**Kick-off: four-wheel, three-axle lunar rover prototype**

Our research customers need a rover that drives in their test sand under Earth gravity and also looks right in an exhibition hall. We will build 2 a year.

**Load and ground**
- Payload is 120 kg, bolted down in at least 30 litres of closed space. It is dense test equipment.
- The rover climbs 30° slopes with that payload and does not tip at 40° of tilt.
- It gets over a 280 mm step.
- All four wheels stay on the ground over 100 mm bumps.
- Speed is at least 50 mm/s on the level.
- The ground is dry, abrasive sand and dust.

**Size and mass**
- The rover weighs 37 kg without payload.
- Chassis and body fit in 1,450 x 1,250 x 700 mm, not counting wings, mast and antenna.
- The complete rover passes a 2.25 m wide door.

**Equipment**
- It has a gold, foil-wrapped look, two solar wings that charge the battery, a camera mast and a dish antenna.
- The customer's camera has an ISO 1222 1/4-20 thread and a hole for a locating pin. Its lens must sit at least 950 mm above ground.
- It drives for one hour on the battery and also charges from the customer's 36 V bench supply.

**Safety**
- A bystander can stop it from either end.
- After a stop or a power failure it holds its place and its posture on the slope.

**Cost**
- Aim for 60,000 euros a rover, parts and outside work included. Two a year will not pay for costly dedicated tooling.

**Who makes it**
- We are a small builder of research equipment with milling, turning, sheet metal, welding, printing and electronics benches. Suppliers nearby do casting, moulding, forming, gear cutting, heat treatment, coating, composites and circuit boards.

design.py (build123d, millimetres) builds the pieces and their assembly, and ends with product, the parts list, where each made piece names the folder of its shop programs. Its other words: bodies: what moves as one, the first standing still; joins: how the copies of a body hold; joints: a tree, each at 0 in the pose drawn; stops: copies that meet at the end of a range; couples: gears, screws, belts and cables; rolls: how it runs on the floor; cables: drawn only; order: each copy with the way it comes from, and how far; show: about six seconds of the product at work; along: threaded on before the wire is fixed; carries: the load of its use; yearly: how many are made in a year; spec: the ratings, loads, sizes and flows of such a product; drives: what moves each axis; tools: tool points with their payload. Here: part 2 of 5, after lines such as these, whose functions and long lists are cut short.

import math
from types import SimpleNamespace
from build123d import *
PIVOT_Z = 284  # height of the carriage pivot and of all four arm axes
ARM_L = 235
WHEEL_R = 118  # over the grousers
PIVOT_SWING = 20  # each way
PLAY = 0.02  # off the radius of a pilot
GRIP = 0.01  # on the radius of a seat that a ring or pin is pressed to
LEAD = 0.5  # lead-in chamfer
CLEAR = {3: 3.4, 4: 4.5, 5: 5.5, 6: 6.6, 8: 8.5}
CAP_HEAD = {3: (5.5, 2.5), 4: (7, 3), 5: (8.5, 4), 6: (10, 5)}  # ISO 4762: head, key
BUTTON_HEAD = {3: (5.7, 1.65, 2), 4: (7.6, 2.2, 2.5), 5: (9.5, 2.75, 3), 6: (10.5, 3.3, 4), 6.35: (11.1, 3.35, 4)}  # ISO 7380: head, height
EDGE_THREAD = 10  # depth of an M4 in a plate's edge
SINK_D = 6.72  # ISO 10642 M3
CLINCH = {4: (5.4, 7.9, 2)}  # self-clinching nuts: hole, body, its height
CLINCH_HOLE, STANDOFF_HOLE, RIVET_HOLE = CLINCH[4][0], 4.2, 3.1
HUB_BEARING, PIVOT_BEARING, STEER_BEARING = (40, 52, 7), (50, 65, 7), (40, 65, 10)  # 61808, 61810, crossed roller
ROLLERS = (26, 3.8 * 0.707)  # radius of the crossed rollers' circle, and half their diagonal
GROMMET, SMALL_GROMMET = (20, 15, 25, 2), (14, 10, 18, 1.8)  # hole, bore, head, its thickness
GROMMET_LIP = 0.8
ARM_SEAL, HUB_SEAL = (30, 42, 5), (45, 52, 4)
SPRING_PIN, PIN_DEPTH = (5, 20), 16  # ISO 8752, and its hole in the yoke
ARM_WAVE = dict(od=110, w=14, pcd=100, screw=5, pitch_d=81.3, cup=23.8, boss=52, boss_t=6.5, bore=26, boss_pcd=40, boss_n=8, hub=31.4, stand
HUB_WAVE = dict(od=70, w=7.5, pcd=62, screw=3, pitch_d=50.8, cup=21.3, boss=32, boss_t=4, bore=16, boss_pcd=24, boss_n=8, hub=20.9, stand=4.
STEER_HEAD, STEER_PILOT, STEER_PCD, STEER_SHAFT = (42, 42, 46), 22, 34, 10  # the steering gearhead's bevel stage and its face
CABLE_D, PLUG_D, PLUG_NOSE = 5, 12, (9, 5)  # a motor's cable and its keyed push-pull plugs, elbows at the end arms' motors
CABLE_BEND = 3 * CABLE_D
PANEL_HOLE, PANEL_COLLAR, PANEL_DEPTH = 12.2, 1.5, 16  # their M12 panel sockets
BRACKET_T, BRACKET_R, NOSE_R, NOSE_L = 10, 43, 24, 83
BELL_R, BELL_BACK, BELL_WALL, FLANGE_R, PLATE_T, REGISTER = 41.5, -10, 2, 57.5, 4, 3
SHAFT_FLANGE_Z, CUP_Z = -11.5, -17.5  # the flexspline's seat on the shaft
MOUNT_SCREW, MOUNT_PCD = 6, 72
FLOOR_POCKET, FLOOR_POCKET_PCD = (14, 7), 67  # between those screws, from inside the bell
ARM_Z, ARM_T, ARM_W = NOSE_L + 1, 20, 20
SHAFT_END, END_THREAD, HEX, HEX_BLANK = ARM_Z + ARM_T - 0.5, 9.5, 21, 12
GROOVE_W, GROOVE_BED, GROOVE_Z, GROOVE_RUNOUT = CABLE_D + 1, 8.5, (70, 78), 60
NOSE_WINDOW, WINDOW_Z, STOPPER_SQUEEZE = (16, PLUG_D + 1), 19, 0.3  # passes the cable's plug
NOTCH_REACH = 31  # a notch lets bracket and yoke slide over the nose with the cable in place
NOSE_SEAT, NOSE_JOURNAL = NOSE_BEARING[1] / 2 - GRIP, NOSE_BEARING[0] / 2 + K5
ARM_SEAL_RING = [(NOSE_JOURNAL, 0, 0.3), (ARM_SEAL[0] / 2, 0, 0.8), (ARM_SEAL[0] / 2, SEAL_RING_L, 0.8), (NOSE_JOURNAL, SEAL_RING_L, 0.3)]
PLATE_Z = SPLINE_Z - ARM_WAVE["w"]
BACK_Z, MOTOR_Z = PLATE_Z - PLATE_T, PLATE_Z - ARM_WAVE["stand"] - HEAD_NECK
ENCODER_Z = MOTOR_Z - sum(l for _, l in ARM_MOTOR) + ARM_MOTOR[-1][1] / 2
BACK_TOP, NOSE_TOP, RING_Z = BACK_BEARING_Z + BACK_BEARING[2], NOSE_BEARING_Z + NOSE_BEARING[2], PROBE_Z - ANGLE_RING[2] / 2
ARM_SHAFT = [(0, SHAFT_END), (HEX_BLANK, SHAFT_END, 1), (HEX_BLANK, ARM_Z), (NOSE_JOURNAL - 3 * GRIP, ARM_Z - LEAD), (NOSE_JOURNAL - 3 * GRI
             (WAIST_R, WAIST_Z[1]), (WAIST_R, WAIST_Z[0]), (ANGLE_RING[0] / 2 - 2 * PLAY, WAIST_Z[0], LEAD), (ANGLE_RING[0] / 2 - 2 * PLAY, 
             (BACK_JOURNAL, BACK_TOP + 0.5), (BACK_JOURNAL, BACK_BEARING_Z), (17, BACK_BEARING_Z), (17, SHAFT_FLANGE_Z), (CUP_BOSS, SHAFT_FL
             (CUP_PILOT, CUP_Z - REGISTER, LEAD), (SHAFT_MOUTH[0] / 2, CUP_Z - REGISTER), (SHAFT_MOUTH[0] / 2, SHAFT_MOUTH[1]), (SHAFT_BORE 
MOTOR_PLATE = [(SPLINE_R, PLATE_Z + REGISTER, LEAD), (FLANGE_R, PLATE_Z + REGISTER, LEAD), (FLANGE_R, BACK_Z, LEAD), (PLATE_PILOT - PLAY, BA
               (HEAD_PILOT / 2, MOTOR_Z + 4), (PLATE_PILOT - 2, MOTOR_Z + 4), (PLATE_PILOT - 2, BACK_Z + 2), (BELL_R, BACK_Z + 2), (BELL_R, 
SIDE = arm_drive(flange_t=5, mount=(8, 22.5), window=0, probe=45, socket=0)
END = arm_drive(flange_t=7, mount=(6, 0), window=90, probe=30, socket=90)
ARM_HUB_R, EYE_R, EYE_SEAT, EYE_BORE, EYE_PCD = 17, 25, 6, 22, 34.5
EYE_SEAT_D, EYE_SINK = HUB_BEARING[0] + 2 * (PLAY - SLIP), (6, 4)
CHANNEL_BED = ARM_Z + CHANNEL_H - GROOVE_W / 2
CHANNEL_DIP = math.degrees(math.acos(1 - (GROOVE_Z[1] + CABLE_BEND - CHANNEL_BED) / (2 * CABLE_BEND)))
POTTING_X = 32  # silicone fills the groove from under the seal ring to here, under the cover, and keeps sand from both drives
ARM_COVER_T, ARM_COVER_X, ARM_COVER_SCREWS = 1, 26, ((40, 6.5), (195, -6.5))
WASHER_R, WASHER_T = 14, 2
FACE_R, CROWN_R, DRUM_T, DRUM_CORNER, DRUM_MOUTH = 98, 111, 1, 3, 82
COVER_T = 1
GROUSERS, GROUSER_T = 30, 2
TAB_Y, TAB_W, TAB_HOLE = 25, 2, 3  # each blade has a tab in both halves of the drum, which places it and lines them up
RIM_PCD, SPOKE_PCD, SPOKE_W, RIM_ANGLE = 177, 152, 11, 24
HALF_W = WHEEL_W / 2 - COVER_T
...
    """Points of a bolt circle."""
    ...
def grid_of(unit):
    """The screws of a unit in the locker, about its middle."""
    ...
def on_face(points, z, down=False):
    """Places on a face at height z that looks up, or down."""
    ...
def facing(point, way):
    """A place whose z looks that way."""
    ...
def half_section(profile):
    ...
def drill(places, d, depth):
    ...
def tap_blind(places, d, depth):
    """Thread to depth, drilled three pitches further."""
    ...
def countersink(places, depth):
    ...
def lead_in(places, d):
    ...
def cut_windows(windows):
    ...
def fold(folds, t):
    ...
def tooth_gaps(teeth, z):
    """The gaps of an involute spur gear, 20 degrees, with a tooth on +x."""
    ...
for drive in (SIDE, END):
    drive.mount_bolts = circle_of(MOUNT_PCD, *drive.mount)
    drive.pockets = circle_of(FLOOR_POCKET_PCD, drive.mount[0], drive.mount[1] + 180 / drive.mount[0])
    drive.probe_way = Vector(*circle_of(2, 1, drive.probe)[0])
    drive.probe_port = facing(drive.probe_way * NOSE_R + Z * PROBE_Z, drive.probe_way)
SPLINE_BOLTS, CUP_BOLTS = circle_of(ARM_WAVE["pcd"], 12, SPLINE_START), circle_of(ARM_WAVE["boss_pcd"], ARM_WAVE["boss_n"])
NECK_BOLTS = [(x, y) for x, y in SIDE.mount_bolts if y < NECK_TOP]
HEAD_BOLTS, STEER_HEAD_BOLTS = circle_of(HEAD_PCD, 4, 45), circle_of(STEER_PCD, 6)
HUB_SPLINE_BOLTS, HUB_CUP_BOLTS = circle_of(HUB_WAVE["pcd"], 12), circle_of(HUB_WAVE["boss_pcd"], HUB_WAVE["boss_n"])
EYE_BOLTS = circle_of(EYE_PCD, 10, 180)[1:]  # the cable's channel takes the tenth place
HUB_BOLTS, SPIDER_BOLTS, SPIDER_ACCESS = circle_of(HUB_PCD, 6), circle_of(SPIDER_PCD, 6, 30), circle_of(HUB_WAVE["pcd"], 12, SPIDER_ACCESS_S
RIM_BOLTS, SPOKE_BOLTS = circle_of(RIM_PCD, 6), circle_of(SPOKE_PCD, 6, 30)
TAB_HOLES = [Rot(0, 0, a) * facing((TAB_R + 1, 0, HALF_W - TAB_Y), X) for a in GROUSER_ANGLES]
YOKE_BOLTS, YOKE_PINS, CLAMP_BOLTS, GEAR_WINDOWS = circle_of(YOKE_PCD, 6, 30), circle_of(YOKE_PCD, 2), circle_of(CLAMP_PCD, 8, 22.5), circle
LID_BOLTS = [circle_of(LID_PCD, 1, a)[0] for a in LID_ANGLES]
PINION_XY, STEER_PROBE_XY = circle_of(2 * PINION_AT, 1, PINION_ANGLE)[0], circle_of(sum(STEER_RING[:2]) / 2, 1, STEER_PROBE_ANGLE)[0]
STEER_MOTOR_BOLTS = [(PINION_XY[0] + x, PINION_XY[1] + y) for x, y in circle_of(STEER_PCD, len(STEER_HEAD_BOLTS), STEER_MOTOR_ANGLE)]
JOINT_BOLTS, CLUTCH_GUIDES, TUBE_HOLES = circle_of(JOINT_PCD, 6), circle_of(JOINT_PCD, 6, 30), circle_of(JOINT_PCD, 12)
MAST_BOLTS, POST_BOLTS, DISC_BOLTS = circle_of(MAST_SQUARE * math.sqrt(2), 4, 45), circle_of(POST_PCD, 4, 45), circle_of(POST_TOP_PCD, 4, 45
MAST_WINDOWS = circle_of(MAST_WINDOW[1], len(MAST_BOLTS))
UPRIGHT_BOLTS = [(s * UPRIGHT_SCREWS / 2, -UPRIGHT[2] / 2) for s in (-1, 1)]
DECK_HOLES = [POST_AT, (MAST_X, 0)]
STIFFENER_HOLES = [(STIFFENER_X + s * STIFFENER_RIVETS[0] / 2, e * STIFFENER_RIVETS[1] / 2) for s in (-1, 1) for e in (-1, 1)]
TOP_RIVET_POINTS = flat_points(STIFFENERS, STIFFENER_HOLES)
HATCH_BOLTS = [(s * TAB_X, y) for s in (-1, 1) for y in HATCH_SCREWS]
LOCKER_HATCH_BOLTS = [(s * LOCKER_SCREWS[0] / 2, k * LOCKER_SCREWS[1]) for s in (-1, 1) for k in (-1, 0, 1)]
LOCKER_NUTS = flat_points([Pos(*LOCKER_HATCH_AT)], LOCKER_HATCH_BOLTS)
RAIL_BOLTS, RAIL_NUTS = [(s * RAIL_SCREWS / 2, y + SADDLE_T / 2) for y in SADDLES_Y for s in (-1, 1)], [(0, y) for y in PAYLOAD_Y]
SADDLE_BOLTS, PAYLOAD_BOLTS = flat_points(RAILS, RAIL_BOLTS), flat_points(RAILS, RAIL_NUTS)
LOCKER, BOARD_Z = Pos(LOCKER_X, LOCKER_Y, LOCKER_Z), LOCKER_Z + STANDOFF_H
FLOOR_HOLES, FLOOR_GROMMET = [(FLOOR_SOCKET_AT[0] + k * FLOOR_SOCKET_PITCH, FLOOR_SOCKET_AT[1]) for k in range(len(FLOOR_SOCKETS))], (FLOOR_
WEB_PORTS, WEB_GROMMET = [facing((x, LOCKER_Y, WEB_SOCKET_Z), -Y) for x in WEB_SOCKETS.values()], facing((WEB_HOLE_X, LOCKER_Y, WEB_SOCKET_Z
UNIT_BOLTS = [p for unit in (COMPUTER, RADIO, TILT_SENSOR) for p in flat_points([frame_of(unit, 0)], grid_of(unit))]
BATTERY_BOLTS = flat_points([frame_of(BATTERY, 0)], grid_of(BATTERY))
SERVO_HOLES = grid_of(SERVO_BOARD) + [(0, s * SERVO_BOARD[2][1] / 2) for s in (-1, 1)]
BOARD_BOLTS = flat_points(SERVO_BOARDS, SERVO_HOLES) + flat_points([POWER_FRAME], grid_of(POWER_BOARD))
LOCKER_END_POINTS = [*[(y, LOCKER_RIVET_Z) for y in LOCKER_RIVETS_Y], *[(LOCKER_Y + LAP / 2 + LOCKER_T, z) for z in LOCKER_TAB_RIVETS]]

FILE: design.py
LOCKER_REAR_RIVETS, LOCKER_BULKHEAD_RIVETS = ([facing((x, y, z), X * s) for y, z in LOCKER_END_POINTS] for x, s in ((-BOX_L / 2, -1), (WALL_T - TRAY_HALF, 1)))
LOCKER_SIDE_RIVETS = [facing((x, BOX_W / 2, LOCKER_RIVET_Z), Y) for x in LOCKER_RIVETS_X]
BEAM_UPRIGHT = Vector(0, math.cos(math.radians(BEAM_ROLL)), -math.sin(math.radians(BEAM_ROLL)))
BEAM_HOLES = [facing(Vector(p) + BEAM_UPRIGHT * BEAM_D / 2, BEAM_UPRIGHT) for p in BEAM_BOLTS]
FOOT_HOLE = facing((FOOT_BOLT, FOOT_Y + FOOT_W / 2, FOOT_Z), Y)
SADDLE_WINDOWS = [(s * SADDLE_WINDOW[0], SADDLE_WINDOW[1]) for s in (-1, 1)]
SADDLE_TAPS = [facing((x, RAIL_Z - PIVOT_Z, SADDLE_T / 2), Y) for x, y in SADDLE_BOLTS if y > 0]
STOP_SEATS = [Rot(0, 0, end + s * PIVOT_SWING) * facing((STOP_WALL[1], s * (STOP_D - STOP_SEAT) / 2, STOP_Z), X) for end in (0, 180) for s in (-1, 1)]
STOP_SEAT_DEPTH, PIVOT_PORT = STOP_WALL[1] - STOP_WALL[0] + 1, facing((PIVOT_WALL_R, 0, PIVOT_PROBE_Z), X)
CORNER_RIVET_POINTS = [(s * CORNER_X, z) for s in (-1, 1) for z in CORNER_RIVETS]
SIDE_RIVET_POINTS = [(x, DECK_RIVET_Z) for x in DECK_RIVETS_X] + [(s * TAB_X, z) for s in (-1, 1) for z in TRAY_RIVETS]
FLOOR_RIVET_POINTS = [(y, FLOOR_RIVET_Z) for y in FLOOR_RIVETS]
END_RIVET_POINTS = [(y, DECK_RIVET_Z) for y in DECK_RIVETS_Y]
RIB_POINTS = [(s * (BOX_W / 2 - back), z) for s in (-1, 1) for back in RIB_SCREWS[0] for z in RIB_SCREWS[1]]
RIB_BOLTS = [(-back, z - WING_Z) for back in RIB_SCREWS[0] for z in RIB_SCREWS[1]]
MAST_SCREW, PLUG_TAP = facing((-MAST_D / 2, 0, MAST_TOP - MAST_PLUG / 2), -X), facing((-PLUG_R, 0, -MAST_PLUG / 2), -X)
UPRIGHT_TAPS = [facing((x, 0, UPRIGHT[2] / 2), -Y) for x, _ in UPRIGHT_BOLTS]
GUSSET_TAPS = [facing((0, y, GUSSET[2] / 2), -X) for y in GUSSET_SCREWS]


# ================================================================ sketches that the mill follows too
def hex_section(across):
    with BuildSketch() as sketch:
        RegularPolygon(across / 2, 6, major_radius=False, rotation=30)
    return sketch.sketch


def groove_path():
    """The middle of the wheel's cable and of the ball cutter, along the shaft and down the arm, in the shaft's coordinates."""
    with BuildLine() as path:
        low, high = ((GROOVE_BED, z) for z in GROOVE_Z)
        CenterArc((GROOVE_BED + CABLE_BEND, GROOVE_Z[0]), CABLE_BEND, 180 + GROOVE_RUNOUT, -GROOVE_RUNOUT)
        bed = Line(low, high)
        bend = JernArc(bed @ 1, bed % 1, CABLE_BEND, -90 - CHANNEL_DIP)
        level = JernArc(bend @ 1, bend % 1, CABLE_BEND, CHANNEL_DIP)
        Line(level @ 1, (ARM_L, CHANNEL_BED))
    return Plane.XZ * path.wire()


def cable_groove():
    path, open_side = groove_path(), 10
    with BuildPart() as groove:
        with BuildSketch(Plane(path @ 0, x_dir=Y.cross(path % 0), z_dir=path % 0)):
            with Locations((open_side / 2, 0)):
                SlotCenterToCenter(open_side, GROOVE_W)
        sweep(path=path)
    return groove.part


def nose_window(drive, grow=0):
    way = Vector(*circle_of(2, 1, drive.window)[0])
    with BuildSketch(Plane(way * NOSE_R + Z * WINDOW_Z, x_dir=Z, z_dir=-way)) as sketch:
        SlotOverall(*[size + 2 * grow for size in NOSE_WINDOW])
    return sketch.sketch


def cable_notch(drive):
    with BuildSketch() as sketch:
        with PolarLocations(NOTCH_REACH / 2, 1, drive.window):
            SlotCenterToCenter(NOTCH_REACH, GROOVE_W)
    return sketch.sketch


def yoke_outline():
    side = math.atan2(YOKE_FLANGE, YOKE_W / 2) - math.acos(BRACKET_R / math.hypot(YOKE_FLANGE, YOKE_W / 2))
    x, z = BRACKET_R * math.cos(side), BRACKET_R * math.sin(side)
    with BuildSketch(Plane.XZ) as sketch:
        Circle(BRACKET_R)
        with BuildLine():
            Polyline((-x, z), (x, z), (YOKE_W / 2, YOKE_FLANGE), (-YOKE_W / 2, YOKE_FLANGE), close=True)
        make_face()
    return sketch.sketch


def bracket_neck():
    with BuildSketch(Plane.XY.offset(BRACKET_T)) as sketch:
        with Locations((0, NECK_TOP)):
            Rectangle(BRACKET_W, NECK_TOP - FOOT_Y, align=(Align.CENTER, Align.MAX))
    return sketch.sketch


def case_boss():
    with BuildSketch(Plane.XY.offset(STEER_BOTTOM)) as sketch:
        Circle(CASE_BOSS)
        Rectangle(SOCKET_MOUTH, SOCKET_W, align=(Align.MIN, Align.CENTER))
        fillet(sketch.vertices().filter_by(lambda v: 0 < v.X < CASE_BOSS), 8)
    return sketch.sketch


def tube_window():
    with BuildSketch(Plane.YZ.offset(TUBE_R)) as sketch:
        with Locations((0, ENCODER_Z)):
            SlotOverall(TUBE_WINDOW[1], TUBE_WINDOW[0], rotation=90)
    return sketch.sketch


def stop_window():
    with BuildSketch(Plane.YZ) as sketch:
        with Locations((0, STOP_Z)):
            RectangleRounded(*STOP_WINDOW, 3.5)
    return sketch.sketch


def upright_pockets():
    with BuildSketch() as sketch:
        with Locations(*[(s * UPRIGHT_POCKET_AT[0], UPRIGHT_POCKET_AT[1]) for s in (-1, 1)]):
            RectangleRounded(*UPRIGHT_POCKET[:2], 7)
    return sketch.sketch


def notch(bottom):
    """Lets the box down over the boss of a side arm."""
    with BuildSketch() as sketch:
        with Locations((0, bottom)):
            SlotCenterToCenter(2 * (PIVOT_Z - BOX_BOTTOM), 2 * NOTCH_R, rotation=90)
    return sketch.sketch


# ================================================================ wheel
def make_drum_half():
    def bowl(inset):
        crown, arc, z = CROWN_R - inset, CROWN_ARC - inset, inset
        foot = CROWN_R - CROWN_ARC + math.sqrt(arc**2 - (HALF_W - z) ** 2)
        with BuildSketch(Plane.XZ) as sketch:
            with BuildLine():
                Polyline((crown, HALF_W), (0, HALF_W), (0, z), (foot, z))
                RadiusArc((foot, z), (crown, HALF_W), -arc)
            make_face()
            fillet(sketch.vertices().group_by(Axis.Y)[0].sort_by(Axis.X)[-1], DRUM_CORNER - inset)
        return sketch.sketch

    with BuildPart() as half:
        revolve(bowl(0), Axis.Z)
        revolve(bowl(DRUM_T), Axis.Z, mode=Mode.SUBTRACT)
        drill(on_face([(0, 0)], DRUM_T), 2 * DRUM_MOUTH, DRUM_T)
        drill(on_face(RIM_BOLTS, DRUM_T), CLINCH_HOLE, DRUM_T)
        drill(TAB_HOLES, TAB_HOLE, DRUM_T + 2)
    return half.part


def make_grouser():
    """x is the wheel's radius and y runs along its axis."""
    with BuildPart() as blade:
        with BuildSketch() as outline:
            with Locations((CROWN_R - CROWN_ARC, 0)):
                Circle(CROWN_ARC + WHEEL_R - CROWN_R)
                Circle(CROWN_ARC, mode=Mode.SUBTRACT)
            Rectangle(2 * WHEEL_R, 2 * HALF_W, align=(Align.MIN, Align.CENTER), mode=Mode.INTERSECT)
            fillet(outline.vertices().group_by(Axis.X)[1], 1.5)
            with Locations((TAB_R, TAB_Y), (TAB_R, -TAB_Y)):
                Rectangle(2 * DRUM_T, TAB_W)
        extrude(amount=GROUSER_T)
    return blade.part


def make_outer_cover():
    with BuildPart() as cover:
        Cylinder(FACE_R, COVER_T, align=ON)
        drill(on_face(RIM_BOLTS, COVER_T), CLEAR[4], COVER_T)
        drill(on_face(SPOKE_BOLTS, COVER_T), CLEAR[3], COVER_T)
    return cover.part


def make_inner_cover():
    with BuildPart() as cover:
        Cylinder(FACE_R, COVER_T, align=ON)
        Hole(HUB_PILOT + 0.2)
        drill(on_face(RIM_BOLTS, COVER_T), CLEAR[4], COVER_T)
        drill(on_face(HUB_BOLTS, COVER_T), CLEAR[3], COVER_T)
    return cover.part


def make_hub_cap():
    with BuildPart() as cap:
        revolve(half_section(CAP_LINE + [(r, z - CAP_T) for r, z in CAP_LINE[::-1]]), Axis.Z)
    return cap.part


def make_hub():
    with BuildPart() as hub:
        revolve(half_section(HUB), Axis.Z)
        drill(on_face(HUB_BOLTS, 5), 3, 5)
        drill(on_face(SPIDER_BOLTS, HUB_END), 3, 4.5)
    return hub.part


def make_spider():
    with BuildPart() as spider:
        with BuildSketch(Plane.XY.offset(HUB_END)) as outline:
            Circle(SPIDER_R + 1)
            with PolarLocations(SPOKE_PCD / 4, 6, 30):
                SlotCenterToCenter(SPOKE_PCD / 2, SPOKE_W)
            fillet(outline.vertices().filter_by(lambda v: abs(math.hypot(v.X, v.Y) - SPIDER_R - 1) < 0.01 and abs(v.Y) > 1), 8)
        extrude(amount=SPIDER_T)
        revolve(half_section([(0, HUB_END), (BELL_BORE - PLAY, HUB_END), (BELL_BORE - PLAY, HUB_CUP_Z, LEAD), (HUB_WAVE["bore"] / 2 - PLAY, HUB_CUP_Z),
                              (HUB_WAVE["bore"] / 2 - PLAY, HUB_CUP_Z - 2.5, LEAD), (0, HUB_CUP_Z - 2.5)]), Axis.Z)
        top = HUB_END + SPIDER_T
        with BuildSketch(Plane.XY.offset(top)):
            Circle(SPIDER_RELIEF[1])
            Circle(SPIDER_RELIEF[0], mode=Mode.SUBTRACT)
        extrude(amount=-SPIDER_RELIEF[2], mode=Mode.SUBTRACT)
        drill(on_face(SPOKE_BOLTS + HUB_CUP_BOLTS, top), 3, top - HUB_CUP_Z)
        drill(on_face(SPIDER_ACCESS, top), SPIDER_ACCESS_D, top - HUB_CUP_Z)
        countersink(on_face(SPIDER_BOLTS, top), SPIDER_T)
    return spider.part


def make_motor_sleeve():
    with BuildPart() as sleeve:
        revolve(half_section(SLEEVE), Axis.Z)
        drill(on_face(HUB_SPLINE_BOLTS, SLEEVE_Z), 3, 6)
        countersink(on_face(HEAD_BOLTS, HUB_MOTOR_Z + 4), 4)
        tap_blind(on_face(EYE_BOLTS, SLEEVE_END, True), 3, 8)
    return sleeve.part


def make_hub_seal_ring():
    with BuildPart() as ring:
        revolve(half_section(HUB_SEAL_RING), Axis.Z)
    return ring.part


# ================================================================ arm and its drive
def make_swing_arm():
    """From the hub at the origin to the wheel's eye on +x; z = 0 is the drive's side."""
    eye = [(ARM_L, 0)]
    with BuildPart() as arm:
        with BuildSketch() as outline:
            Rectangle(ARM_L, ARM_W, align=(Align.MIN, Align.CENTER))
            Circle(ARM_HUB_R)
            with Locations(*eye):
                Circle(EYE_R)
            fillet(outline.vertices().filter_by(lambda v: abs(abs(v.Y) - ARM_W / 2) < 0.01), 8)
        extrude(amount=ARM_T)
        extrude(hex_section(HEX), amount=ARM_T, mode=Mode.SUBTRACT)
        lead_in(on_face([(0, 0)], 0, True), HEX)
        with Locations((0, 0, -ARM_Z)):
            add(cable_groove(), mode=Mode.SUBTRACT)
        drill(on_face(eye, ARM_T), EYE_BORE, ARM_T)
        drill(on_face(eye, ARM_T), EYE_SEAT_D, EYE_SEAT)
        lead_in(on_face(eye, ARM_T), EYE_SEAT_D)
        screws = on_face([(ARM_L + x, y) for x, y in EYE_BOLTS], 0, True)
        drill(screws, CLEAR[3], ARM_T - EYE_SEAT)
        drill(screws, *EYE_SINK)
        tap_blind(on_face(ARM_COVER_SCREWS, 0, True), 3, 7)
    return arm.part


def make_arm_cover():
    with BuildPart() as cover:
        with BuildSketch() as outline:
            with Locations((ARM_COVER_X, 0)):
                Rectangle(ARM_L - ARM_COVER_X, ARM_W, align=(Align.MIN, Align.CENTER))
            with Locations((ARM_L, 0)):
                Circle(EYE_R - 2)
            fillet(outline.vertices().filter_by(lambda v: abs(v.Y) > 1), 3)
        extrude(amount=ARM_COVER_T)
        drill(on_face(ARM_COVER_SCREWS, ARM_COVER_T), CLEAR[3], ARM_COVER_T)
    return cover.part


def make_arm_washer():
    with BuildPart() as washer:
        Cylinder(WASHER_R, WASHER_T, align=ON)
        Hole(CLEAR[5] / 2)
    return washer.part


def make_arm_housing(drive):
    """The side drive's spline screws pass through its flange; the end drive's are tapped into it."""
    screw = ARM_WAVE["screw"]
    with BuildPart() as housing:
        revolve(half_section(drive.housing), Axis.Z)
        drill(on_face(drive.mount_bolts, 0), MOUNT_SCREW, -BELL_BACK)
        drill(on_face(drive.pockets, BELL_BACK, True), *FLOOR_POCKET)
        drill(on_face(SPLINE_BOLTS, drive.flange_z), CLEAR[screw] if drive is SIDE else screw, drive.flange_t)
        drill([drive.probe_port], 5, 5)
        extrude(nose_window(drive), amount=5, mode=Mode.SUBTRACT)
    return housing.part


def make_arm_shaft():
    with BuildPart() as shaft:
        revolve(half_section(ARM_SHAFT), Axis.Z)
        with BuildSketch(Plane.XY.offset(SHAFT_END)):
            Circle(HEX)
            add(hex_section(HEX - 2 * PLAY), mode=Mode.SUBTRACT)
        extrude(amount=ARM_Z - SHAFT_END, mode=Mode.SUBTRACT)
        tap_blind(on_face([(0, 0)], SHAFT_END), 5, END_THREAD)
        drill(on_face(CUP_BOLTS, CUP_Z, True), ARM_WAVE["screw"], SHAFT_FLANGE_Z - CUP_Z)
        add(cable_groove(), mode=Mode.SUBTRACT)
    return shaft.part


def make_groove_potting():
    """Injected round the cable once the arm is on, and struck off flush with it."""
    path = groove_path()
    with BuildPart() as potting:
        with Locations((0, 0, NOSE_TOP)):
            Cylinder(NOSE_JOURNAL, ARM_Z - NOSE_TOP, align=ON)
        with Locations((0, 0, ARM_Z)):
            Cylinder(POTTING_X, ARM_T, align=ON)
        add(cable_groove(), mode=Mode.INTERSECT)
        with BuildSketch(Plane(path @ 0, z_dir=path % 0)):
            Circle(CABLE_D / 2)
        sweep(path=path, mode=Mode.SUBTRACT)
    return potting.part


def make_motor_plate():
    with BuildPart() as plate:
        revolve(half_section(MOTOR_PLATE), Axis.Z)
        drill(on_face(SPLINE_BOLTS, PLATE_Z), CLEAR[ARM_WAVE["screw"]], PLATE_T)
        countersink(on_face(HEAD_BOLTS, MOTOR_Z + 4), 4)
    return plate.part


def make_arm_seal_ring():
    with BuildPart() as ring:
        revolve(half_section(ARM_SEAL_RING), Axis.Z)
    return ring.part


# ================================================================ steering
def make_yoke():
    """z is the steering axis; the arm drive passes through along y."""
    with BuildPart() as yoke:
        extrude(yoke_outline(), amount=BRACKET_T / 2, both=True)
        with BuildSketch(Plane.XY.offset(YOKE_FLANGE)):
            RectangleRounded(YOKE_W, YOKE_DEPTH, 18)
        extrude(amount=YOKE_TOP - YOKE_FLANGE)
        revolve(half_section([(0, YOKE_TOP), (SPIGOT_D / 2, YOKE_TOP), (SPIGOT_D / 2, SPIGOT_TOP, LEAD), (0, SPIGOT_TOP)]), Axis.Z)
        drill(on_face([(0, 0)], SPIGOT_TOP), STEER_BORE, SPIGOT_TOP - YOKE_WINDOW)
        tap_blind(on_face(YOKE_BOLTS, SPIGOT_TOP), 5, YOKE_THREAD)
        drill(on_face(YOKE_PINS, SPIGOT_TOP), SPRING_PIN[0], PIN_DEPTH)
        back = facing(Y * BRACKET_T / 2, Y)
        drill([back], 2 * NOSE_R, BRACKET_T)
        lead_in([back], 2 * NOSE_R)
        extrude(Plane.XZ * cable_notch(END), amount=BRACKET_T / 2, both=True, mode=Mode.SUBTRACT)
        drill([facing((x, BRACKET_T / 2, z), Y) for x, z in END.mount_bolts], CLEAR[MOUNT_SCREW], BRACKET_T)
    return yoke.part


def case_outline(lobe):
    """The gear case seen from above, with the pinion's lobe and the lugs for its lid."""
    with BuildSketch() as outline:
        Circle(CASE_R)
        with Locations(PINION_XY):
            Circle(lobe)
        with Locations(*LID_BOLTS):
            Circle(LUG_R)
    return outline.sketch


def root_corners(outline):
    return outline.vertices().filter_by(lambda v: abs(math.hypot(v.X, v.Y) - CASE_R) < 0.01)

def make_steering_housing():
    middle = [(0, 0)]
    with BuildPart() as housing:
        with BuildSketch(Plane.XY.offset(CASE_BOTTOM)) as outline:
            add(case_outline(LOBE_R))
            Rectangle(SOCKET_MOUTH, SOCKET_W, align=(Align.MIN, Align.CENTER))
            fillet(root_corners(outline), 6.5)
        extrude(amount=STEER_TOP - CASE_BOTTOM)
        extrude(case_boss(), amount=CASE_BOTTOM - STEER_BOTTOM)
        with Locations((*PINION_XY, LOBE_BOTTOM)):
            Cylinder(LOBE_R - 1, CASE_BOTTOM - LOBE_BOTTOM, align=ON)
        top = on_face(middle, STEER_TOP)
        drill(top, 2 * CASE_BORE, STEER_TOP - STEER_FLOOR)
        for d, floor in ((2 * LOBE_BORE, STEER_FLOOR), (PINION_BEARING[1], PINION_Z), (PINION_RELIEF, PINION_Z - 0.5)):
            drill(on_face([PINION_XY], STEER_TOP), d, STEER_TOP - floor)
        lead_in(on_face([PINION_XY], STEER_FLOOR), PINION_BEARING[1])
        drill(top, STEER_BEARING[1], STEER_TOP - STEER_BEARING_Z)
        drill(top, STEER_SHOULDER, STEER_TOP - STEER_BEARING_Z + 1)
        drill(top, HUB_SEAL[1], STEER_TOP - STEER_BOTTOM)
        lead_in(on_face(middle, STEER_FLOOR), STEER_BEARING[1])
        lead_in(on_face(middle, STEER_BOTTOM, True), HUB_SEAL[1])
        tap_blind(on_face(CLAMP_BOLTS, STEER_FLOOR), 4, CLAMP_THREAD)
        tap_blind(on_face(LID_BOLTS, STEER_TOP), 3, 7)
        mouth = [facing((SOCKET_MOUTH, 0, SOCKET_Z), X)]
        drill(mouth, BEAM_D + 2 * BOND, SOCKET_MOUTH - SOCKET_FLOOR)
        lead_in(mouth, BEAM_D + 2 * BOND)
        drill(on_face([(SOCKET_BOLT, 0)], STEER_TOP), CLEAR[5], STEER_TOP - STEER_BOTTOM)
    return housing.part


def make_steering_lid():
    with BuildPart() as lid:
        with BuildSketch() as outline:
            add(case_outline(LID_LOBE))
            fillet(root_corners(outline), 4.5)
        extrude(amount=LID_T)
        Hole(STEER_BORE / 2 + 0.25)
        drill(on_face([PINION_XY], LID_T), STEER_PILOT, LID_T)
        drill(on_face([STEER_PROBE_XY], LID_T), 5, LID_T)
        drill(on_face(LID_BOLTS, LID_T), CLEAR[3], LID_T)
        countersink(on_face(STEER_MOTOR_BOLTS, 0, True), LID_T)
    return lid.part


def make_bearing_clamp():
    with BuildPart() as clamp:
        Cylinder(CLAMP_R, CLAMP_T, align=ON)
        Hole(CLAMP_BORE)
        drill(on_face(CLAMP_BOLTS, CLAMP_T), CLEAR[4], CLAMP_T)
    return clamp.part


def make_steering_gear():
    foot, top = GEAR_DISC
    with BuildPart() as gear:
        revolve(half_section(GEAR_BLANK), Axis.Z)
        extrude(tooth_gaps(GEAR_TEETH, GEAR_Z), amount=GEAR_W, dir=Z, mode=Mode.SUBTRACT)
        drill(on_face(GEAR_WINDOWS, top), GEAR_HOLE_D, top - GEAR_WEB_Z)
        drill(on_face(YOKE_BOLTS, top), CLEAR[5], top - foot)
        drill(on_face(YOKE_PINS, top), SPRING_PIN[0], top - foot)
    return gear.part


def make_steering_pinion():
    low, high = PINION_TEETH_Z
    with BuildPart() as pinion:
        revolve(half_section(PINION_BLANK), Axis.Z)
        extrude(tooth_gaps(PINION_TEETH, low), amount=high - low, dir=Z, mode=Mode.SUBTRACT)
        extrude(d_section(PINION_BORE), amount=high, mode=Mode.SUBTRACT)
    return pinion.part


# ================================================================ carriages and pivot
def make_side_bracket():
    """In the arm drive's coordinates, y up; the beam's socket opens toward -x."""
    bottom = FOOT_Y - FOOT_W / 2
    with BuildPart() as bracket:
        with BuildSketch() as outline:
            Circle(BRACKET_R)
            with Locations((0, bottom)):
                Rectangle(BRACKET_W, -bottom, align=(Align.CENTER, Align.MIN))
            fillet(outline.vertices().filter_by(lambda v: bottom + 1 < v.Y < -1), 20)
        extrude(amount=BRACKET_T)
        extrude(bracket_neck(), amount=NECK_T)
        with Locations((-BRACKET_W / 2, FOOT_Y, 0)):
            Box(BRACKET_W / 2 + FOOT_BACK, FOOT_W, FOOT_W / 2 - FOOT_Z, align=(Align.MIN, Align.CENTER, Align.MAX))
        back = on_face([(0, 0)], 0, True)
        drill(back, 2 * NOSE_R, BRACKET_T)
        lead_in(back, 2 * NOSE_R)
        extrude(cable_notch(SIDE), amount=BRACKET_T, mode=Mode.SUBTRACT)
        drill(on_face(NECK_BOLTS, BRACKET_T + NECK_T), TUBE_ACCESS_D, NECK_T)
        drill(on_face(SIDE.mount_bolts, BRACKET_T), CLEAR[MOUNT_SCREW], BRACKET_T)
        mouth = [facing((-BRACKET_W / 2, FOOT_Y, FOOT_Z), -X)]
        drill(mouth, BEAM_D + 2 * BOND, BRACKET_W / 2 + FOOT_FLOOR)
        lead_in(mouth, BEAM_D + 2 * BOND)
        drill([FOOT_HOLE], CLEAR[5], FOOT_W)
    return bracket.part


def make_beam():
    """Starts along +x and cranks toward +y."""
    with BuildPart() as beam:
        with BuildLine() as path:
            start = Line((0, 0), (BEAM_START, 0))
            rise = JernArc(start @ 1, start % 1, BEAM_R, BEAM_BEND)
            slope = PolarLine(rise @ 1, BEAM_SLOPE, BEAM_BEND)
            level = JernArc(slope @ 1, slope % 1, BEAM_R, -BEAM_BEND)
            PolarLine(level @ 1, BEAM_END, 0)
        with BuildSketch(Plane.YZ):
            Circle(BEAM_D / 2)
            Circle(BEAM_D / 2 - BEAM_WALL, mode=Mode.SUBTRACT)
        sweep(path=path.wire())
        drill(BEAM_HOLES, CLEAR[5], BEAM_D)
    return beam.part


def make_motor_tube():
    with BuildPart() as tube:
        revolve(half_section(MOTOR_TUBE), Axis.Z)
        drill(on_face(SPLINE_BOLTS, TUBE_Z[0]), ARM_WAVE["screw"], JOINT_T)
        drill(on_face(TUBE_HOLES, TUBE_Z[0]), TUBE_ACCESS_D, JOINT_T)
        drill(on_face(JOINT_BOLTS, TUBE_Z[1], True), CLEAR[6], JOINT_T)
        extrude(tube_window(), amount=-5, mode=Mode.SUBTRACT)
    return tube.part


def make_tube_seal():
    """Closes the tube's window round the motor's plug."""
    with BuildPart() as seal:
        extrude(tube_window(), amount=-5)
        with Locations((0, 0, TUBE_Z[1])):
            add(make_ring(2 * TUBE_BORE, 2 * TUBE_R, TUBE_Z[0] - TUBE_Z[1]), mode=Mode.INTERSECT)
        drill([facing((TUBE_R, 0, ENCODER_Z), X)], PLUG_D, 5)
    return seal.part


def make_pivot_housing():
    with BuildPart() as housing:
        revolve(half_section(PIVOT_HOUSING), Axis.Z)
        drill(on_face(JOINT_BOLTS, HOUSING_Z[1]) + on_face(JOINT_BOLTS, HOUSING_Z[0], True), 6, JOINT_THREAD)
        drill(STOP_SEATS, STOP_SEAT, STOP_SEAT_DEPTH)
        extrude(stop_window(), amount=JOINT_R, both=True, mode=Mode.SUBTRACT)
        drill([PIVOT_PORT], 5, 5)
    return housing.part


def make_pivot_shaft():
    with BuildPart() as shaft:
        revolve(half_section(PIVOT_SHAFT), Axis.Z)
        drill(on_face(JOINT_BOLTS, JOINT_Y), CLEAR[6], JOINT_Y - CLUTCH_END)
        drill([facing((JOINT_R, 0, STOP_Z), X)], STOP_HOLE_D, 2 * JOINT_R)
    return shaft.part


def make_saddle():
    top, ring = RAIL_Z - PIVOT_Z, JOINT_R + 2
    tip = top - SADDLE_TIP
    with BuildPart() as saddle:
        with BuildSketch() as outline:
            Circle(ring)
            with BuildLine():
                side = math.atan2(tip, SADDLE_HALF) - math.acos(ring / math.hypot(tip, SADDLE_HALF))
                x, y = ring * math.cos(side), ring * math.sin(side)
                Polyline((-x, y), (x, y), (SADDLE_HALF, tip), (SADDLE_HALF, top), (-SADDLE_HALF, top), (-SADDLE_HALF, tip), close=True)
            make_face()
            fillet(outline.vertices().filter_by(lambda v: abs(v.Y - top) < 0.01 and abs(v.X) < ring), 10)
        extrude(amount=SADDLE_T)
        Hole(JOINT_PILOT)
        lead_in(on_face([(0, 0)], SADDLE_T) + on_face([(0, 0)], 0, True), 2 * JOINT_PILOT)
        drill(on_face(JOINT_BOLTS, SADDLE_T), CLEAR[6], SADDLE_T)
        drill(on_face(SADDLE_WINDOWS, SADDLE_T), SADDLE_WINDOW[2], SADDLE_T)
        tap_blind(SADDLE_TAPS, 4, EDGE_THREAD)
    return saddle.part


# ================================================================ box
def make_side_wall():
    """y is the height above ground and z points into the box."""
    with BuildPart() as wall:
        with BuildSketch():
            with Locations((0, BOX_BOTTOM + WALL_H / 2)):
                Rectangle(BOX_L, WALL_H - 4 * WALL_T)
            add(notch(BOX_BOTTOM), mode=Mode.SUBTRACT)
            cut_windows(WALL_WINDOWS)
        extrude(amount=WALL_T)
        fold(SIDE_WALL_FOLDS, WALL_T)
        drill(on_face(CORNER_RIVET_POINTS + SIDE_RIVET_POINTS + [(x, LOCKER_RIVET_Z) for x in LOCKER_RIVETS_X], WALL_T), RIVET_HOLE, WALL_T)
        drill(on_face([(-WING_LEAD[0], WING_LEAD_Z)], WALL_T), SMALL_GROMMET[0], WALL_T)
    return wall.part


def make_end_wall(rear=False):
    """The rear one holds the main switch, the charging socket and the locker too."""
    with BuildPart() as wall:
        with BuildSketch():
            with Locations((0, BOX_BOTTOM + WALL_H / 2)):
                Rectangle(2 * INSIDE_Y - 4 * WALL_T, WALL_H - 8)
            with Locations((0, BOX_TOP - 2 * WALL_T)):
                Rectangle(END_WALL_FOLDS[0][4], LAP, align=(Align.CENTER, Align.MAX))
            with Locations((0, BOX_BOTTOM)):
                RectangleRounded(ARCH_W, 2 * (ARCH_Z - BOX_BOTTOM), ARCH_R, mode=Mode.SUBTRACT)
            cut_windows(END_WINDOWS[:1] if rear else END_WINDOWS)
        extrude(amount=WALL_T)
        fold(END_WALL_FOLDS, WALL_T)
        drill(on_face(END_RIVET_POINTS, WALL_T), RIVET_HOLE, WALL_T)
        drill(on_face([STOP_AT], WALL_T), STOP_HOLE, WALL_T)
        drill(on_face(RIB_POINTS, WALL_T), CLINCH_HOLE, WALL_T)
        if rear:
            drill(on_face([SWITCH_AT], WALL_T), SWITCH_HOLE, WALL_T)
            drill(on_face([CHARGER_AT], WALL_T), PANEL_HOLE, WALL_T)
            drill(on_face(LOCKER_END_POINTS, WALL_T), RIVET_HOLE, WALL_T)
        drill([facing((s * INSIDE_Y, z, BOX_L / 2 - CORNER_X), X * s) for s in (-1, 1) for z in CORNER_RIVETS], RIVET_HOLE, WALL_T)
    return wall.part


def make_deck():
    """z = 0 is its top face."""
    with BuildPart() as deck:
        with BuildSketch():
            Rectangle(2 * INSIDE_X - 4 * DECK_T, 2 * INSIDE_Y - 4 * DECK_T)
            RectangleRounded(*HATCH_OPENING, 12, mode=Mode.SUBTRACT)
            with Locations(LOCKER_HATCH_AT):
                RectangleRounded(*LOCKER_OPENING, 12, mode=Mode.SUBTRACT)
        extrude(amount=-DECK_T)
        fold(DECK_FOLDS, DECK_T)
        for points, d in ((HATCH_BOLTS, CLEAR[4]), ([(MAST_X + x, y) for x, y in MAST_BOLTS], CLEAR[5]), ([(POST_AT[0] + x, POST_AT[1] + y) for x, y in POST_BOLTS], CLEAR[4]),
                          (DECK_HOLES, GROMMET[0]), (TOP_RIVET_POINTS, RIVET_HOLE), (LOCKER_NUTS, CLINCH_HOLE)):
            drill(on_face(points, 0), d, DECK_T)
        drill([facing((x, s * INSIDE_Y, DECK_RIVET_Z - DECK_Z), Y * s) for s in (-1, 1) for x in DECK_RIVETS_X], RIVET_HOLE, DECK_T)
        drill([facing((s * INSIDE_X, y, DECK_RIVET_Z - DECK_Z), X * s) for s in (-1, 1) for y in DECK_RIVETS_Y], RIVET_HOLE, DECK_T)
    return deck.part


def make_deck_stiffener():
    """z = 0 is its top face; it has the holes of both mast and antenna post."""
    with BuildPart() as channel:
        with BuildSketch():
            with Locations((STIFFENER_X, 0)):
                Rectangle(STIFFENER[0], STIFFENER[1] - 4 * STIFFENER_T)
            cut_windows(STIFFENER_WINDOWS)
        extrude(amount=-STIFFENER_T)
        fold(STIFFENER_FOLDS, STIFFENER_T)
        for points, d in ((MAST_BOLTS, CLEAR[5]), (POST_BOLTS, CLEAR[4]), (STIFFENER_HOLES, RIVET_HOLE), ([(0, 0)], GROMMET[2] + 3)):
            drill(on_face(points, 0), d, STIFFENER_T)
    return channel.part


def make_tray():
    """The hold's floor, from wall to wall; it carries the box on the rails."""
    inside = TRAY_HALF - WALL_T
    with BuildPart() as tray:
        Box(2 * inside - 4 * TRAY_T, 2 * TRAY_END, TRAY_T, align=ON)
        fold(TRAY_FOLDS, TRAY_T)
        drill(on_face(SADDLE_BOLTS, TRAY_T), RAIL_ACCESS_D, TRAY_T)
        drill(on_face(PAYLOAD_BOLTS, TRAY_T), RIVET_NUT["hole"], TRAY_T)
        drill([facing((s * inside, y, FLOOR_RIVET_Z - TRAY_Z), X * s) for s in (-1, 1) for y in FLOOR_RIVETS], RIVET_HOLE, TRAY_T)
    return tray.part


def make_payload_rail():
    """Lies along y on z = 0; the saddles' screws go in through its top."""
    with BuildPart() as rail:
        with BuildSketch(Plane.XZ):
            with Locations((0, RAIL / 2)):
                Rectangle(RAIL, RAIL)
                Rectangle(RAIL - 2 * RAIL_WALL, RAIL - 2 * RAIL_WALL, mode=Mode.SUBTRACT)
        extrude(amount=RAIL_L / 2, both=True)
        drill(on_face(RAIL_NUTS, RAIL), RIVET_NUT["hole"], RAIL_WALL)
        drill(on_face(RAIL_BOLTS, RAIL), RAIL_ACCESS_D, RAIL_WALL)
        drill(on_face(RAIL_BOLTS, RAIL_WALL), CLEAR[4], RAIL_WALL)
    return rail.part


def make_locker():
    """A pan with one tall side; the origin is under the middle of that side."""
    here = LOCKER.inverse()
    with BuildPart() as locker:
        with Locations((0, LOCKER_W / 2)):
            Box(LOCKER_FLAT, LOCKER_W - 4 * LOCKER_T, LOCKER_T, align=ON)
        fold(LOCKER_FOLDS[::-1], LOCKER_T)
        for points, d in ((UNIT_BOLTS, CLEAR[4]), (BATTERY_BOLTS, CLINCH_HOLE), (BOARD_BOLTS, STANDOFF_HOLE), (FLOOR_HOLES, PANEL_HOLE), ([FLOOR_GROMMET], GROMMET[0])):
            drill([here * p for p in on_face(points, LOCKER_Z + LOCKER_T)], d, LOCKER_T)
        for places, d in ((WEB_PORTS, PANEL_HOLE), ([WEB_GROMMET], GROMMET[0]), (LOCKER_REAR_RIVETS + LOCKER_BULKHEAD_RIVETS + LOCKER_SIDE_RIVETS, RIVET_HOLE)):
            drill([here * p for p in places], d, WALL_T + LOCKER_T)
    return locker.part


def make_bulkhead():
    """y is the height above ground and z points away from the tray."""
    flange = TAB_X - TRAY_HALF + WALL_T
    with BuildPart() as bulkhead:
        with BuildSketch():
            with Locations((0, TRAY_Z)):
                Rectangle(2 * INSIDE_Y - 4 * WALL_T, LIP_Z - TRAY_Z - 2 * WALL_T, align=(Align.CENTER, Align.MIN))
        extrude(amount=WALL_T)
        fold(BULKHEAD_FOLDS, WALL_T)
        drill(on_face([HOLD_LEAD], WALL_T), GROMMET[0], WALL_T)
        drill(on_face(FLOOR_RIVET_POINTS + [(-y, z) for y, z in LOCKER_END_POINTS], WALL_T), RIVET_HOLE, WALL_T)
        drill([facing((y, LIP_Z, flange), Y) for y in HATCH_SCREWS], CLINCH_HOLE, WALL_T)
        drill([facing((s * INSIDE_Y, z, flange), X * s) for s in (-1, 1) for z in TRAY_RIVETS], RIVET_HOLE, WALL_T)
    return bulkhead.part


def make_hatch(size=HATCH, bolts=HATCH_BOLTS):
    with BuildPart() as hatch:
        with BuildSketch():
            RectangleRounded(*size, 12)
        extrude(amount=HATCH_T)
        drill(on_face(bolts, HATCH_T), CLEAR[4], HATCH_T)
    return hatch.part


def make_locker_hatch():
    return make_hatch(LOCKER_HATCH, LOCKER_HATCH_BOLTS)


def foil_relief(size, creases, z):
    """What lies under a wrap whose taped border is at height z: a shallow cushion, and a ridge for each crease."""
    width, height = size
    with BuildPart() as relief:
        for inset, rise in ((FOIL_EDGE, 0), (2 * FOIL_EDGE, FOIL_RISE)):
            with BuildSketch(Plane.XY.offset(z + rise)):
                with Locations((0, height / 2)):
                    Rectangle(width - 2 * inset, height - 2 * inset)
        loft(ruled=True)
        for x0, y0, x1, y1, wide, high in creases:
            a, b = Vector(x0, y0), Vector(x1, y1)
            crest, across = a + (b - a) * 0.6, (b - a).normalized().cross(Z) * wide / 2
            with BuildSketch(Plane.XY.offset(z + FOIL_RISE)) as foot:
                with BuildLine():
                    Polyline(a, crest + across, b, crest - across, close=True)
                make_face()
            loft([foot.face(), Vertex(crest.X, crest.Y, z + FOIL_RISE + high)], ruled=True)
    return relief.part


def wrap(size, creases):
    with BuildPart() as foil:
        Box(*size, FOIL_T, align=(Align.CENTER, Align.MIN, Align.MIN))
        add(foil_relief(size, creases, FOIL_T))
        add(foil_relief(size, creases, 0), mode=Mode.SUBTRACT)
    return foil.part


def make_side_wrap():
    with BuildPart() as foil:
        add(wrap(SIDE_WRAP, SIDE_CREASES))
        extrude(notch(0), amount=20, mode=Mode.SUBTRACT)
    return foil.part


def make_end_wrap():
    return wrap(END_WRAP, END_CREASES)


def make_servo_board():
    with BuildPart() as board:
        Box(*SERVO_BOARD[1], align=ON)
        drill(on_face(SERVO_HOLES, SERVO_BOARD[1][2]), 3.2, SERVO_BOARD[1][2])
    return board.part


def make_power_board():
    with BuildPart() as board:
        Box(*POWER_BOARD[1], align=ON)
        drill(on_face(grid_of(POWER_BOARD), POWER_BOARD[1][2]), 3.2, POWER_BOARD[1][2])
        drill(on_face(FUSES.values(), POWER_BOARD[1][2]), FUSE_PEG, POWER_BOARD[1][2])
    return board.part


# ================================================================ wings
def wing_outline(grow=0):
    """The root edge lies on the x axis and the wing reaches toward -y."""
    with BuildSketch() as outline:
        Rectangle(BOX_L + 2 * grow, WING_W + grow, align=(Align.CENTER, Align.MAX))
        fillet(outline.vertices().group_by(Axis.Y)[0], WING_CORNER + grow)
    return outline.sketch


def make_wing_skin():
    with BuildPart() as skin:
        extrude(wing_outline(), amount=SKIN_T)
        drill(on_face([WING_LEAD], SKIN_T), WING_BUSH[1] + 2 * BOND, SKIN_T)
    return skin.part


def make_wing_core():
    with BuildPart() as core:
        extrude(wing_outline(), amount=CORE_T)
        drill(on_face([WING_LEAD], CORE_T), WING_BUSH[1], CORE_T)
    return core.part


def make_wing_trim():
    """One length of U section, laid round both corners; it ends short of the side wall."""
    with BuildPart() as trim:
        extrude(Pos(0, 0, -TRIM_T) * wing_outline(TRIM_T), amount=WING_T + 2 * TRIM_T)
        fillet(trim.edges().filter_by(Plane.XY).filter_by(lambda e: e.center().Y < -1), TRIM_T)
        extrude(wing_outline(), amount=WING_T, mode=Mode.SUBTRACT)
        extrude(wing_outline(-TRIM_LIP), amount=2 * WING_T, both=True, mode=Mode.SUBTRACT)
        split(bisect_by=Plane.XZ.offset(TRIM_T))
    return trim.part

def make_wing_rib():
    """x runs out from the side wall, y up; the origin is under the wing's root, and the flanges fold in under the wing."""
    low = RIB_BELLY[0].Y
    with BuildPart() as rib:
        with BuildSketch() as web:
            with BuildLine():
                Polyline(RIB_ROOT, (-RIB_LAP, RIB_SCREWS[1][1] - WING_Z + 10), (-RIB_LAP, low), *RIB_BELLY[1:], RIB_END, close=True)
            make_face()
            fillet(web.vertices().group_by(Axis.X)[0], 5)
        extrude(amount=RIB_T, dir=Z)
        fold(RIB_FOLDS, RIB_T)
        drill(on_face(RIB_BOLTS, RIB_T), CLEAR[4], RIB_T)
    return rib.part


def make_rib_tape():
    with BuildPart() as tape:
        Box(RIB_TAPE[0], (RIB_END - RIB_ROOT).length, RIB_TAPE[1], align=(Align.CENTER, Align.MIN, Align.MAX))
    return tape.part


def make_mirrored_wing_rib():
    with BuildPart() as rib:
        add(mirror(make_wing_rib(), about=Plane.XY, mode=Mode.PRIVATE))
    return rib.part


def make_cell_string():
    """One column of cells on its two ribbons."""
    width, step = BOX_L / COLUMNS - COLUMN_GAP, (WING_W - ROW_GAP) / ROWS
    with BuildPart() as string:
        with BuildSketch():
            with GridLocations(0, step, 1, ROWS):
                Rectangle(width, step - ROW_GAP)
            with GridLocations(width / 2, 0, 2, 1):
                Rectangle(2, step * (ROWS - 1))
        extrude(amount=CELL_T)
    return string.part


# ================================================================ mast and antenna: z from the deck
def make_mast_foot():
    with BuildPart() as foot:
        revolve(half_section(MAST_FOOT), Axis.Z)
        drill(on_face(MAST_BOLTS, MAST_FOOT_T), 5, MAST_FOOT_T)
        drill(on_face(MAST_WINDOWS, MAST_FOOT_T), MAST_WINDOW[0], MAST_FOOT_T)
    return foot.part


def make_mast_drum():
    with BuildPart() as drum:
        Cylinder(MAST_DRUM_R, MAST_DRUM_H, align=ON)
        fillet(drum.edges().group_by(Axis.Z)[0], MAST_DRUM_CORNER)
        offset(amount=-MAST_DRUM_T, openings=drum.faces().sort_by(Axis.Z)[-1])
        Hole(MAST_D / 2 + 0.25)
    return drum.part


def make_mast_tube():
    with BuildPart() as tube:
        with Locations((0, 0, MAST_FOOT_T)):
            Cylinder(MAST_D / 2, MAST_TOP - MAST_FOOT_T, align=ON)
        drill(on_face([(0, 0)], MAST_TOP), MAST_D - 2 * MAST_WALL, MAST_TOP)
        drill([MAST_SCREW], CLEAR[4], 4)
    return tube.part


def make_mast_plate():
    """z = 0 is its underside."""
    with BuildPart() as plate:
        with BuildSketch():
            RectangleRounded(*MAST_PLATE[:2], 3)
        extrude(amount=MAST_PLATE[2])
        revolve(half_section([(0, 0), (PLUG_R, 0), (PLUG_R, -MAST_PLUG, LEAD), (0, -MAST_PLUG)]), Axis.Z)
        Hole(PLUG_BORE)
        drill(on_face([TRIPOD_AT], MAST_PLATE[2]), CLEAR[6], MAST_PLATE[2])
        drill(on_face([CAMERA_PIN_AT], MAST_PLATE[2]), CAMERA_PIN[0] - 2 * GRIP, MAST_PLATE[2])
        drill([PLUG_TAP], 4, 10)
    return plate.part


def make_antenna_post():
    with BuildPart() as post:
        revolve(half_section(POST), Axis.Z)
        drill(on_face(POST_BOLTS, 5), 4, 5)
        drill(on_face(DISC_BOLTS, POST_TOP), 3, 6)
    return post.part


def make_antenna_disc():
    with BuildPart() as disc:
        revolve(half_section(DISC), Axis.Z)
        countersink(on_face(DISC_BOLTS, DISC_TOP), DISC_T)
        drill(on_face(UPRIGHT_BOLTS, DISC_TOP), CLEAR[4], DISC_T)
        drill(on_face([COAX_HOLE], DISC_TOP), COAX_HOLE_D, DISC_T)
    return disc.part


def make_antenna_upright():
    """Stands on y = 0; z = 0 is the face toward the dish."""
    width, height, t = UPRIGHT
    with BuildPart() as upright:
        Box(width, height, t, align=(Align.CENTER, Align.MIN, Align.MIN))
        extrude(upright_pockets(), amount=UPRIGHT_POCKET[2], mode=Mode.SUBTRACT)
        drill(on_face([(0, TRUNNION_Z)], t), CLEAR[6], t)
        drill(on_face([(0, y) for y in GUSSET_SCREWS], t), CLEAR[4], t)
        tap_blind(UPRIGHT_TAPS, 4, EDGE_THREAD)
    return upright.part


def make_antenna_gusset():
    base, height, t = GUSSET
    with BuildPart() as gusset:
        with BuildSketch():
            with BuildLine():
                Polyline((0, 0), (base, 0), (base, 4), (4, height), (0, height), close=True)
            make_face()
        extrude(amount=t)
        tap_blind(GUSSET_TAPS, 4, EDGE_THREAD)
    return gusset.part


def make_dish_arm():
    """Lies behind the dish, whose middle is on the z axis; its ear is clamped to the upright."""
    (x, y, _), _, _, _, width = DISH_ARM_FOLDS[0]
    with BuildPart() as arm:
        with BuildSketch():
            Circle(DISH_FLAT - 2)
            with BuildLine():
                Polyline((x - width / 2, y), (x + width / 2, y), (x + width / 2, y + 15), (width / 2, 0), (-width / 2, 0), (x - width / 2, y + 15), close=True)
            make_face()
        extrude(amount=DISH_ARM_T)
        fold(DISH_ARM_FOLDS, DISH_ARM_T)
        drill(on_face([(0, 0)], DISH_ARM_T), CLEAR[8], DISH_ARM_T)
        drill([facing((x, -DISH_OUT, DISH_ARM_T + DISH_T + DISH_DEPTH), -Y)], CLEAR[6], DISH_ARM_T)
    return arm.part


def make_dish():
    sweep_angle = math.degrees(math.asin((DISH_R - DISH_FLAT) / DISH_ARC))
    with BuildPart() as dish:
        with BuildSketch(Plane.XZ):
            with BuildLine():
                inside, outside = (JernArc((DISH_FLAT, z), (1, 0), DISH_ARC + DISH_T - z, sweep_angle) for z in (DISH_T, 0))
                Polyline((DISH_FLAT, 0), (CLEAR[8] / 2, 0), (CLEAR[8] / 2, DISH_T), (DISH_FLAT, DISH_T))
                Line(inside @ 1, outside @ 1)
            make_face()
        revolve(axis=Axis.Z)
    return dish.part


# ================================================================ bought parts
def key_socket(z, key, depth):
    with Locations((0, 0, z)):
        add(hexagon(key, -depth), mode=Mode.SUBTRACT)


def hexagon(across, height):
    with BuildPart() as prism:
        with BuildSketch():
            RegularPolygon(across / 2, 6, major_radius=False)
        extrude(amount=height)
    return prism.part


def make_cap_screw(d, length):
    head, key = CAP_HEAD[d]
    with BuildPart() as screw:
        revolve(half_section([(0, -length), (d / 2, -length, 0.12 * d), (d / 2, 0), (head / 2, 0), (head / 2, d, 0.1 * d), (0, d)]), Axis.Z)
        key_socket(d, key, 0.55 * d)
    return screw.part


def make_button_screw(d, length):
    head, height, key = BUTTON_HEAD[d]
    with BuildPart() as screw:
        revolve(half_section([(0, -length), (d / 2, -length, 0.12 * d), (d / 2, 0), (head / 2, 0), (head / 2, 0.15 * height), (0.42 * head, 0.6 * height), (0.25 * head, height), (0, height)]), Axis.Z)
        key_socket(height, key, 0.6 * height)
    return screw.part


def make_countersunk_screw(length):
    with BuildPart() as screw:
        revolve(half_section([(0, -length), (1.5, -length, 0.3), (1.5, 1.5 - SINK_D / 2), (SINK_D / 2, 0), (0, 0)]), Axis.Z)
        key_socket(0, 2, 1.1)
    return screw.part


def make_nut(d, across, height, collar=0):
    with BuildPart() as nut:
        add(hexagon(across, height))
        if collar:
            Cylinder(0.46 * across, height + collar, align=ON)
        Hole(d / 2)
    return nut.part


def make_ring(bore, outside, height):
    with BuildPart() as ring:
        Cylinder(outside / 2, height, align=ON)
        Hole(bore / 2)
    return ring.part


def make_clinch_nut(d, shank=0.9):
    hole, body, height = CLINCH[d]
    with BuildPart() as nut:
        revolve(half_section([(d / 2, -shank), (hole / 2, -shank), (hole / 2, 0), (body / 2, 0), (body / 2, height), (d / 2, height)]), Axis.Z)
    return nut.part


def make_rivet(grip):
    with BuildPart() as rivet:
        revolve(half_section([(0, 1.8), (1.2, 1.6), (2.2, 0.9), (2.6, 0), (1.5, 0), (1.5, -grip), (2.6, -grip), (2.2, -grip - 0.9), (1.2, -grip - 1.6), (0, -grip - 1.8)]), Axis.Z)
    return rivet.part


def make_rivet_nut():
    """As set through tray and rail; its head lies on z = 0."""
    (head, high), (bulge, thick), (neck, deep), r, grip = RIVET_NUT["head"], RIVET_NUT["bulge"], RIVET_NUT["neck"], RIVET_NUT["hole"] / 2, TRAY_T + RAIL_WALL
    with BuildPart() as nut:
        revolve(half_section([(neck / 2, high), (head / 2, high), (head / 2, 0), (r, 0), (r, -grip), (bulge / 2, -grip), (bulge / 2, -grip - thick, 0.4), (r, -grip - thick),
                              (r, -RIVET_NUT["length"], 0.4), (3, -RIVET_NUT["length"]), (3, -deep), (neck / 2, -deep)]), Axis.Z)
    return nut.part


def make_dowel(d, length):
    with BuildPart() as pin:
        Cylinder(d / 2, length, align=ON)
        chamfer(pin.edges().filter_by(GeomType.CIRCLE), LEAD)
    return pin.part


def make_spring_pin():
    """Slotted along -y, and drawn as driven in."""
    d, length = SPRING_PIN
    with BuildPart() as pin:
        Cylinder(d / 2, length, align=UNDER)
        chamfer(pin.edges().filter_by(GeomType.CIRCLE), LEAD)
        Hole(d / 2 - 1)
        Box(0.6, d, length, align=(Align.CENTER, Align.MAX, Align.MAX), mode=Mode.SUBTRACT)
    return pin.part


def make_circlip():
    with BuildPart() as clip:
        with BuildSketch():
            with Locations((0, 1.2)):
                Circle(27.4)
            with Locations((-5, -26.5), (5, -26.5)):
                Circle(3.4)
                Circle(1.25, mode=Mode.SUBTRACT)
            Circle(23.5, mode=Mode.SUBTRACT)
            Rectangle(3, 40, align=(Align.CENTER, Align.MAX), mode=Mode.SUBTRACT)
        extrude(amount=2)
    return clip.part


def make_inner_ring(size):
    bore, outside, width = size
    shoulder = bore / 2 + 0.17 * (outside - bore)
    with BuildPart() as ring:
        revolve(half_section([(bore / 2, 0, 0.4), (shoulder, 0), (shoulder, width), (bore / 2, width, 0.4)]), Axis.Z)
    return ring.part


def make_outer_ring(size):
    """With the balls or rollers between their two shields."""
    bore, outside, width = size
    shield, shoulder = bore / 2 + 0.17 * (outside - bore) + 0.05, outside / 2 - 0.17 * (outside - bore)
    with BuildPart() as ring:
        revolve(half_section([(shoulder, 0), (outside / 2, 0, 0.4), (outside / 2, width, 0.4), (shoulder, width), (shoulder, width - 0.6), (shield, width - 0.6), (shield, 0.6), (shoulder, 0.6)]), Axis.Z)
    return ring.part


def make_lip_seal(size):
    r, outside, width = size[0] / 2, size[1] / 2, size[2]
    with BuildPart() as seal:
        revolve(half_section([(r + 0.6, 0), (outside, 0, 0.3), (outside, width, 0.3), (outside - 1, width), (outside - 1, 1), (r + 1.4, 1), (r + 1, width - 0.5), (r - 0.15, width - 1.2)]), Axis.Z)
    return seal.part


def make_grommet(hole, bore, outside, flange, panel):
    """Push-in type: the panel lies from z = 0 down, between the head and a tapered lip."""
    with BuildPart() as grommet:
        Cylinder(outside / 2, flange, align=ON)
        fillet(grommet.edges().group_by(Axis.Z)[-1], 0.4 * flange)
        Cylinder(hole / 2, panel, align=UNDER)
        with Locations((0, 0, -panel)):
            Cone(hole / 2 - GROMMET_LIP, hole / 2 + GROMMET_LIP, flange, align=UNDER)
        Hole(bore / 2)
        fillet(grommet.edges().filter_by(GeomType.CIRCLE).filter_by(lambda e: abs(e.radius - bore / 2) < 0.01), 0.15 * flange)
    return grommet.part


def make_blind_grommet(hole, outside, flange, panel):
    """Like a grommet, but closed by a thin skin in its head."""
    with BuildPart() as grommet:
        Cylinder(outside / 2, flange, align=ON)
        fillet(grommet.edges().group_by(Axis.Z)[-1], 0.4 * flange)
        Cylinder(hole / 2, panel, align=UNDER)
        with Locations((0, 0, -panel)):
            Cone(hole / 2 - GROMMET_LIP, hole / 2 + GROMMET_LIP, flange, align=UNDER)
        drill(on_face([(0, 0)], -panel - flange, True), hole - 4, panel + 1.5 * flange)
    return grommet.part


def make_roller_outer_ring():
    (_, outside, width), (p, h), c = STEER_BEARING, ROLLERS, STEER_BEARING[2] / 2
    with BuildPart() as ring:
        revolve(half_section([(p + 0.25, 0), (outside / 2, 0, LEAD), (outside / 2, c - 0.2), (outside / 2 - 0.4, c - 0.2), (outside / 2 - 0.4, c + 0.2), (outside / 2, c + 0.2), (outside / 2, width, LEAD),
                              (p + 0.25, width), (p + 0.25, c + h), (p + 0.25 + h, c), (p + 0.25, c - h)]), Axis.Z)
    return ring.part
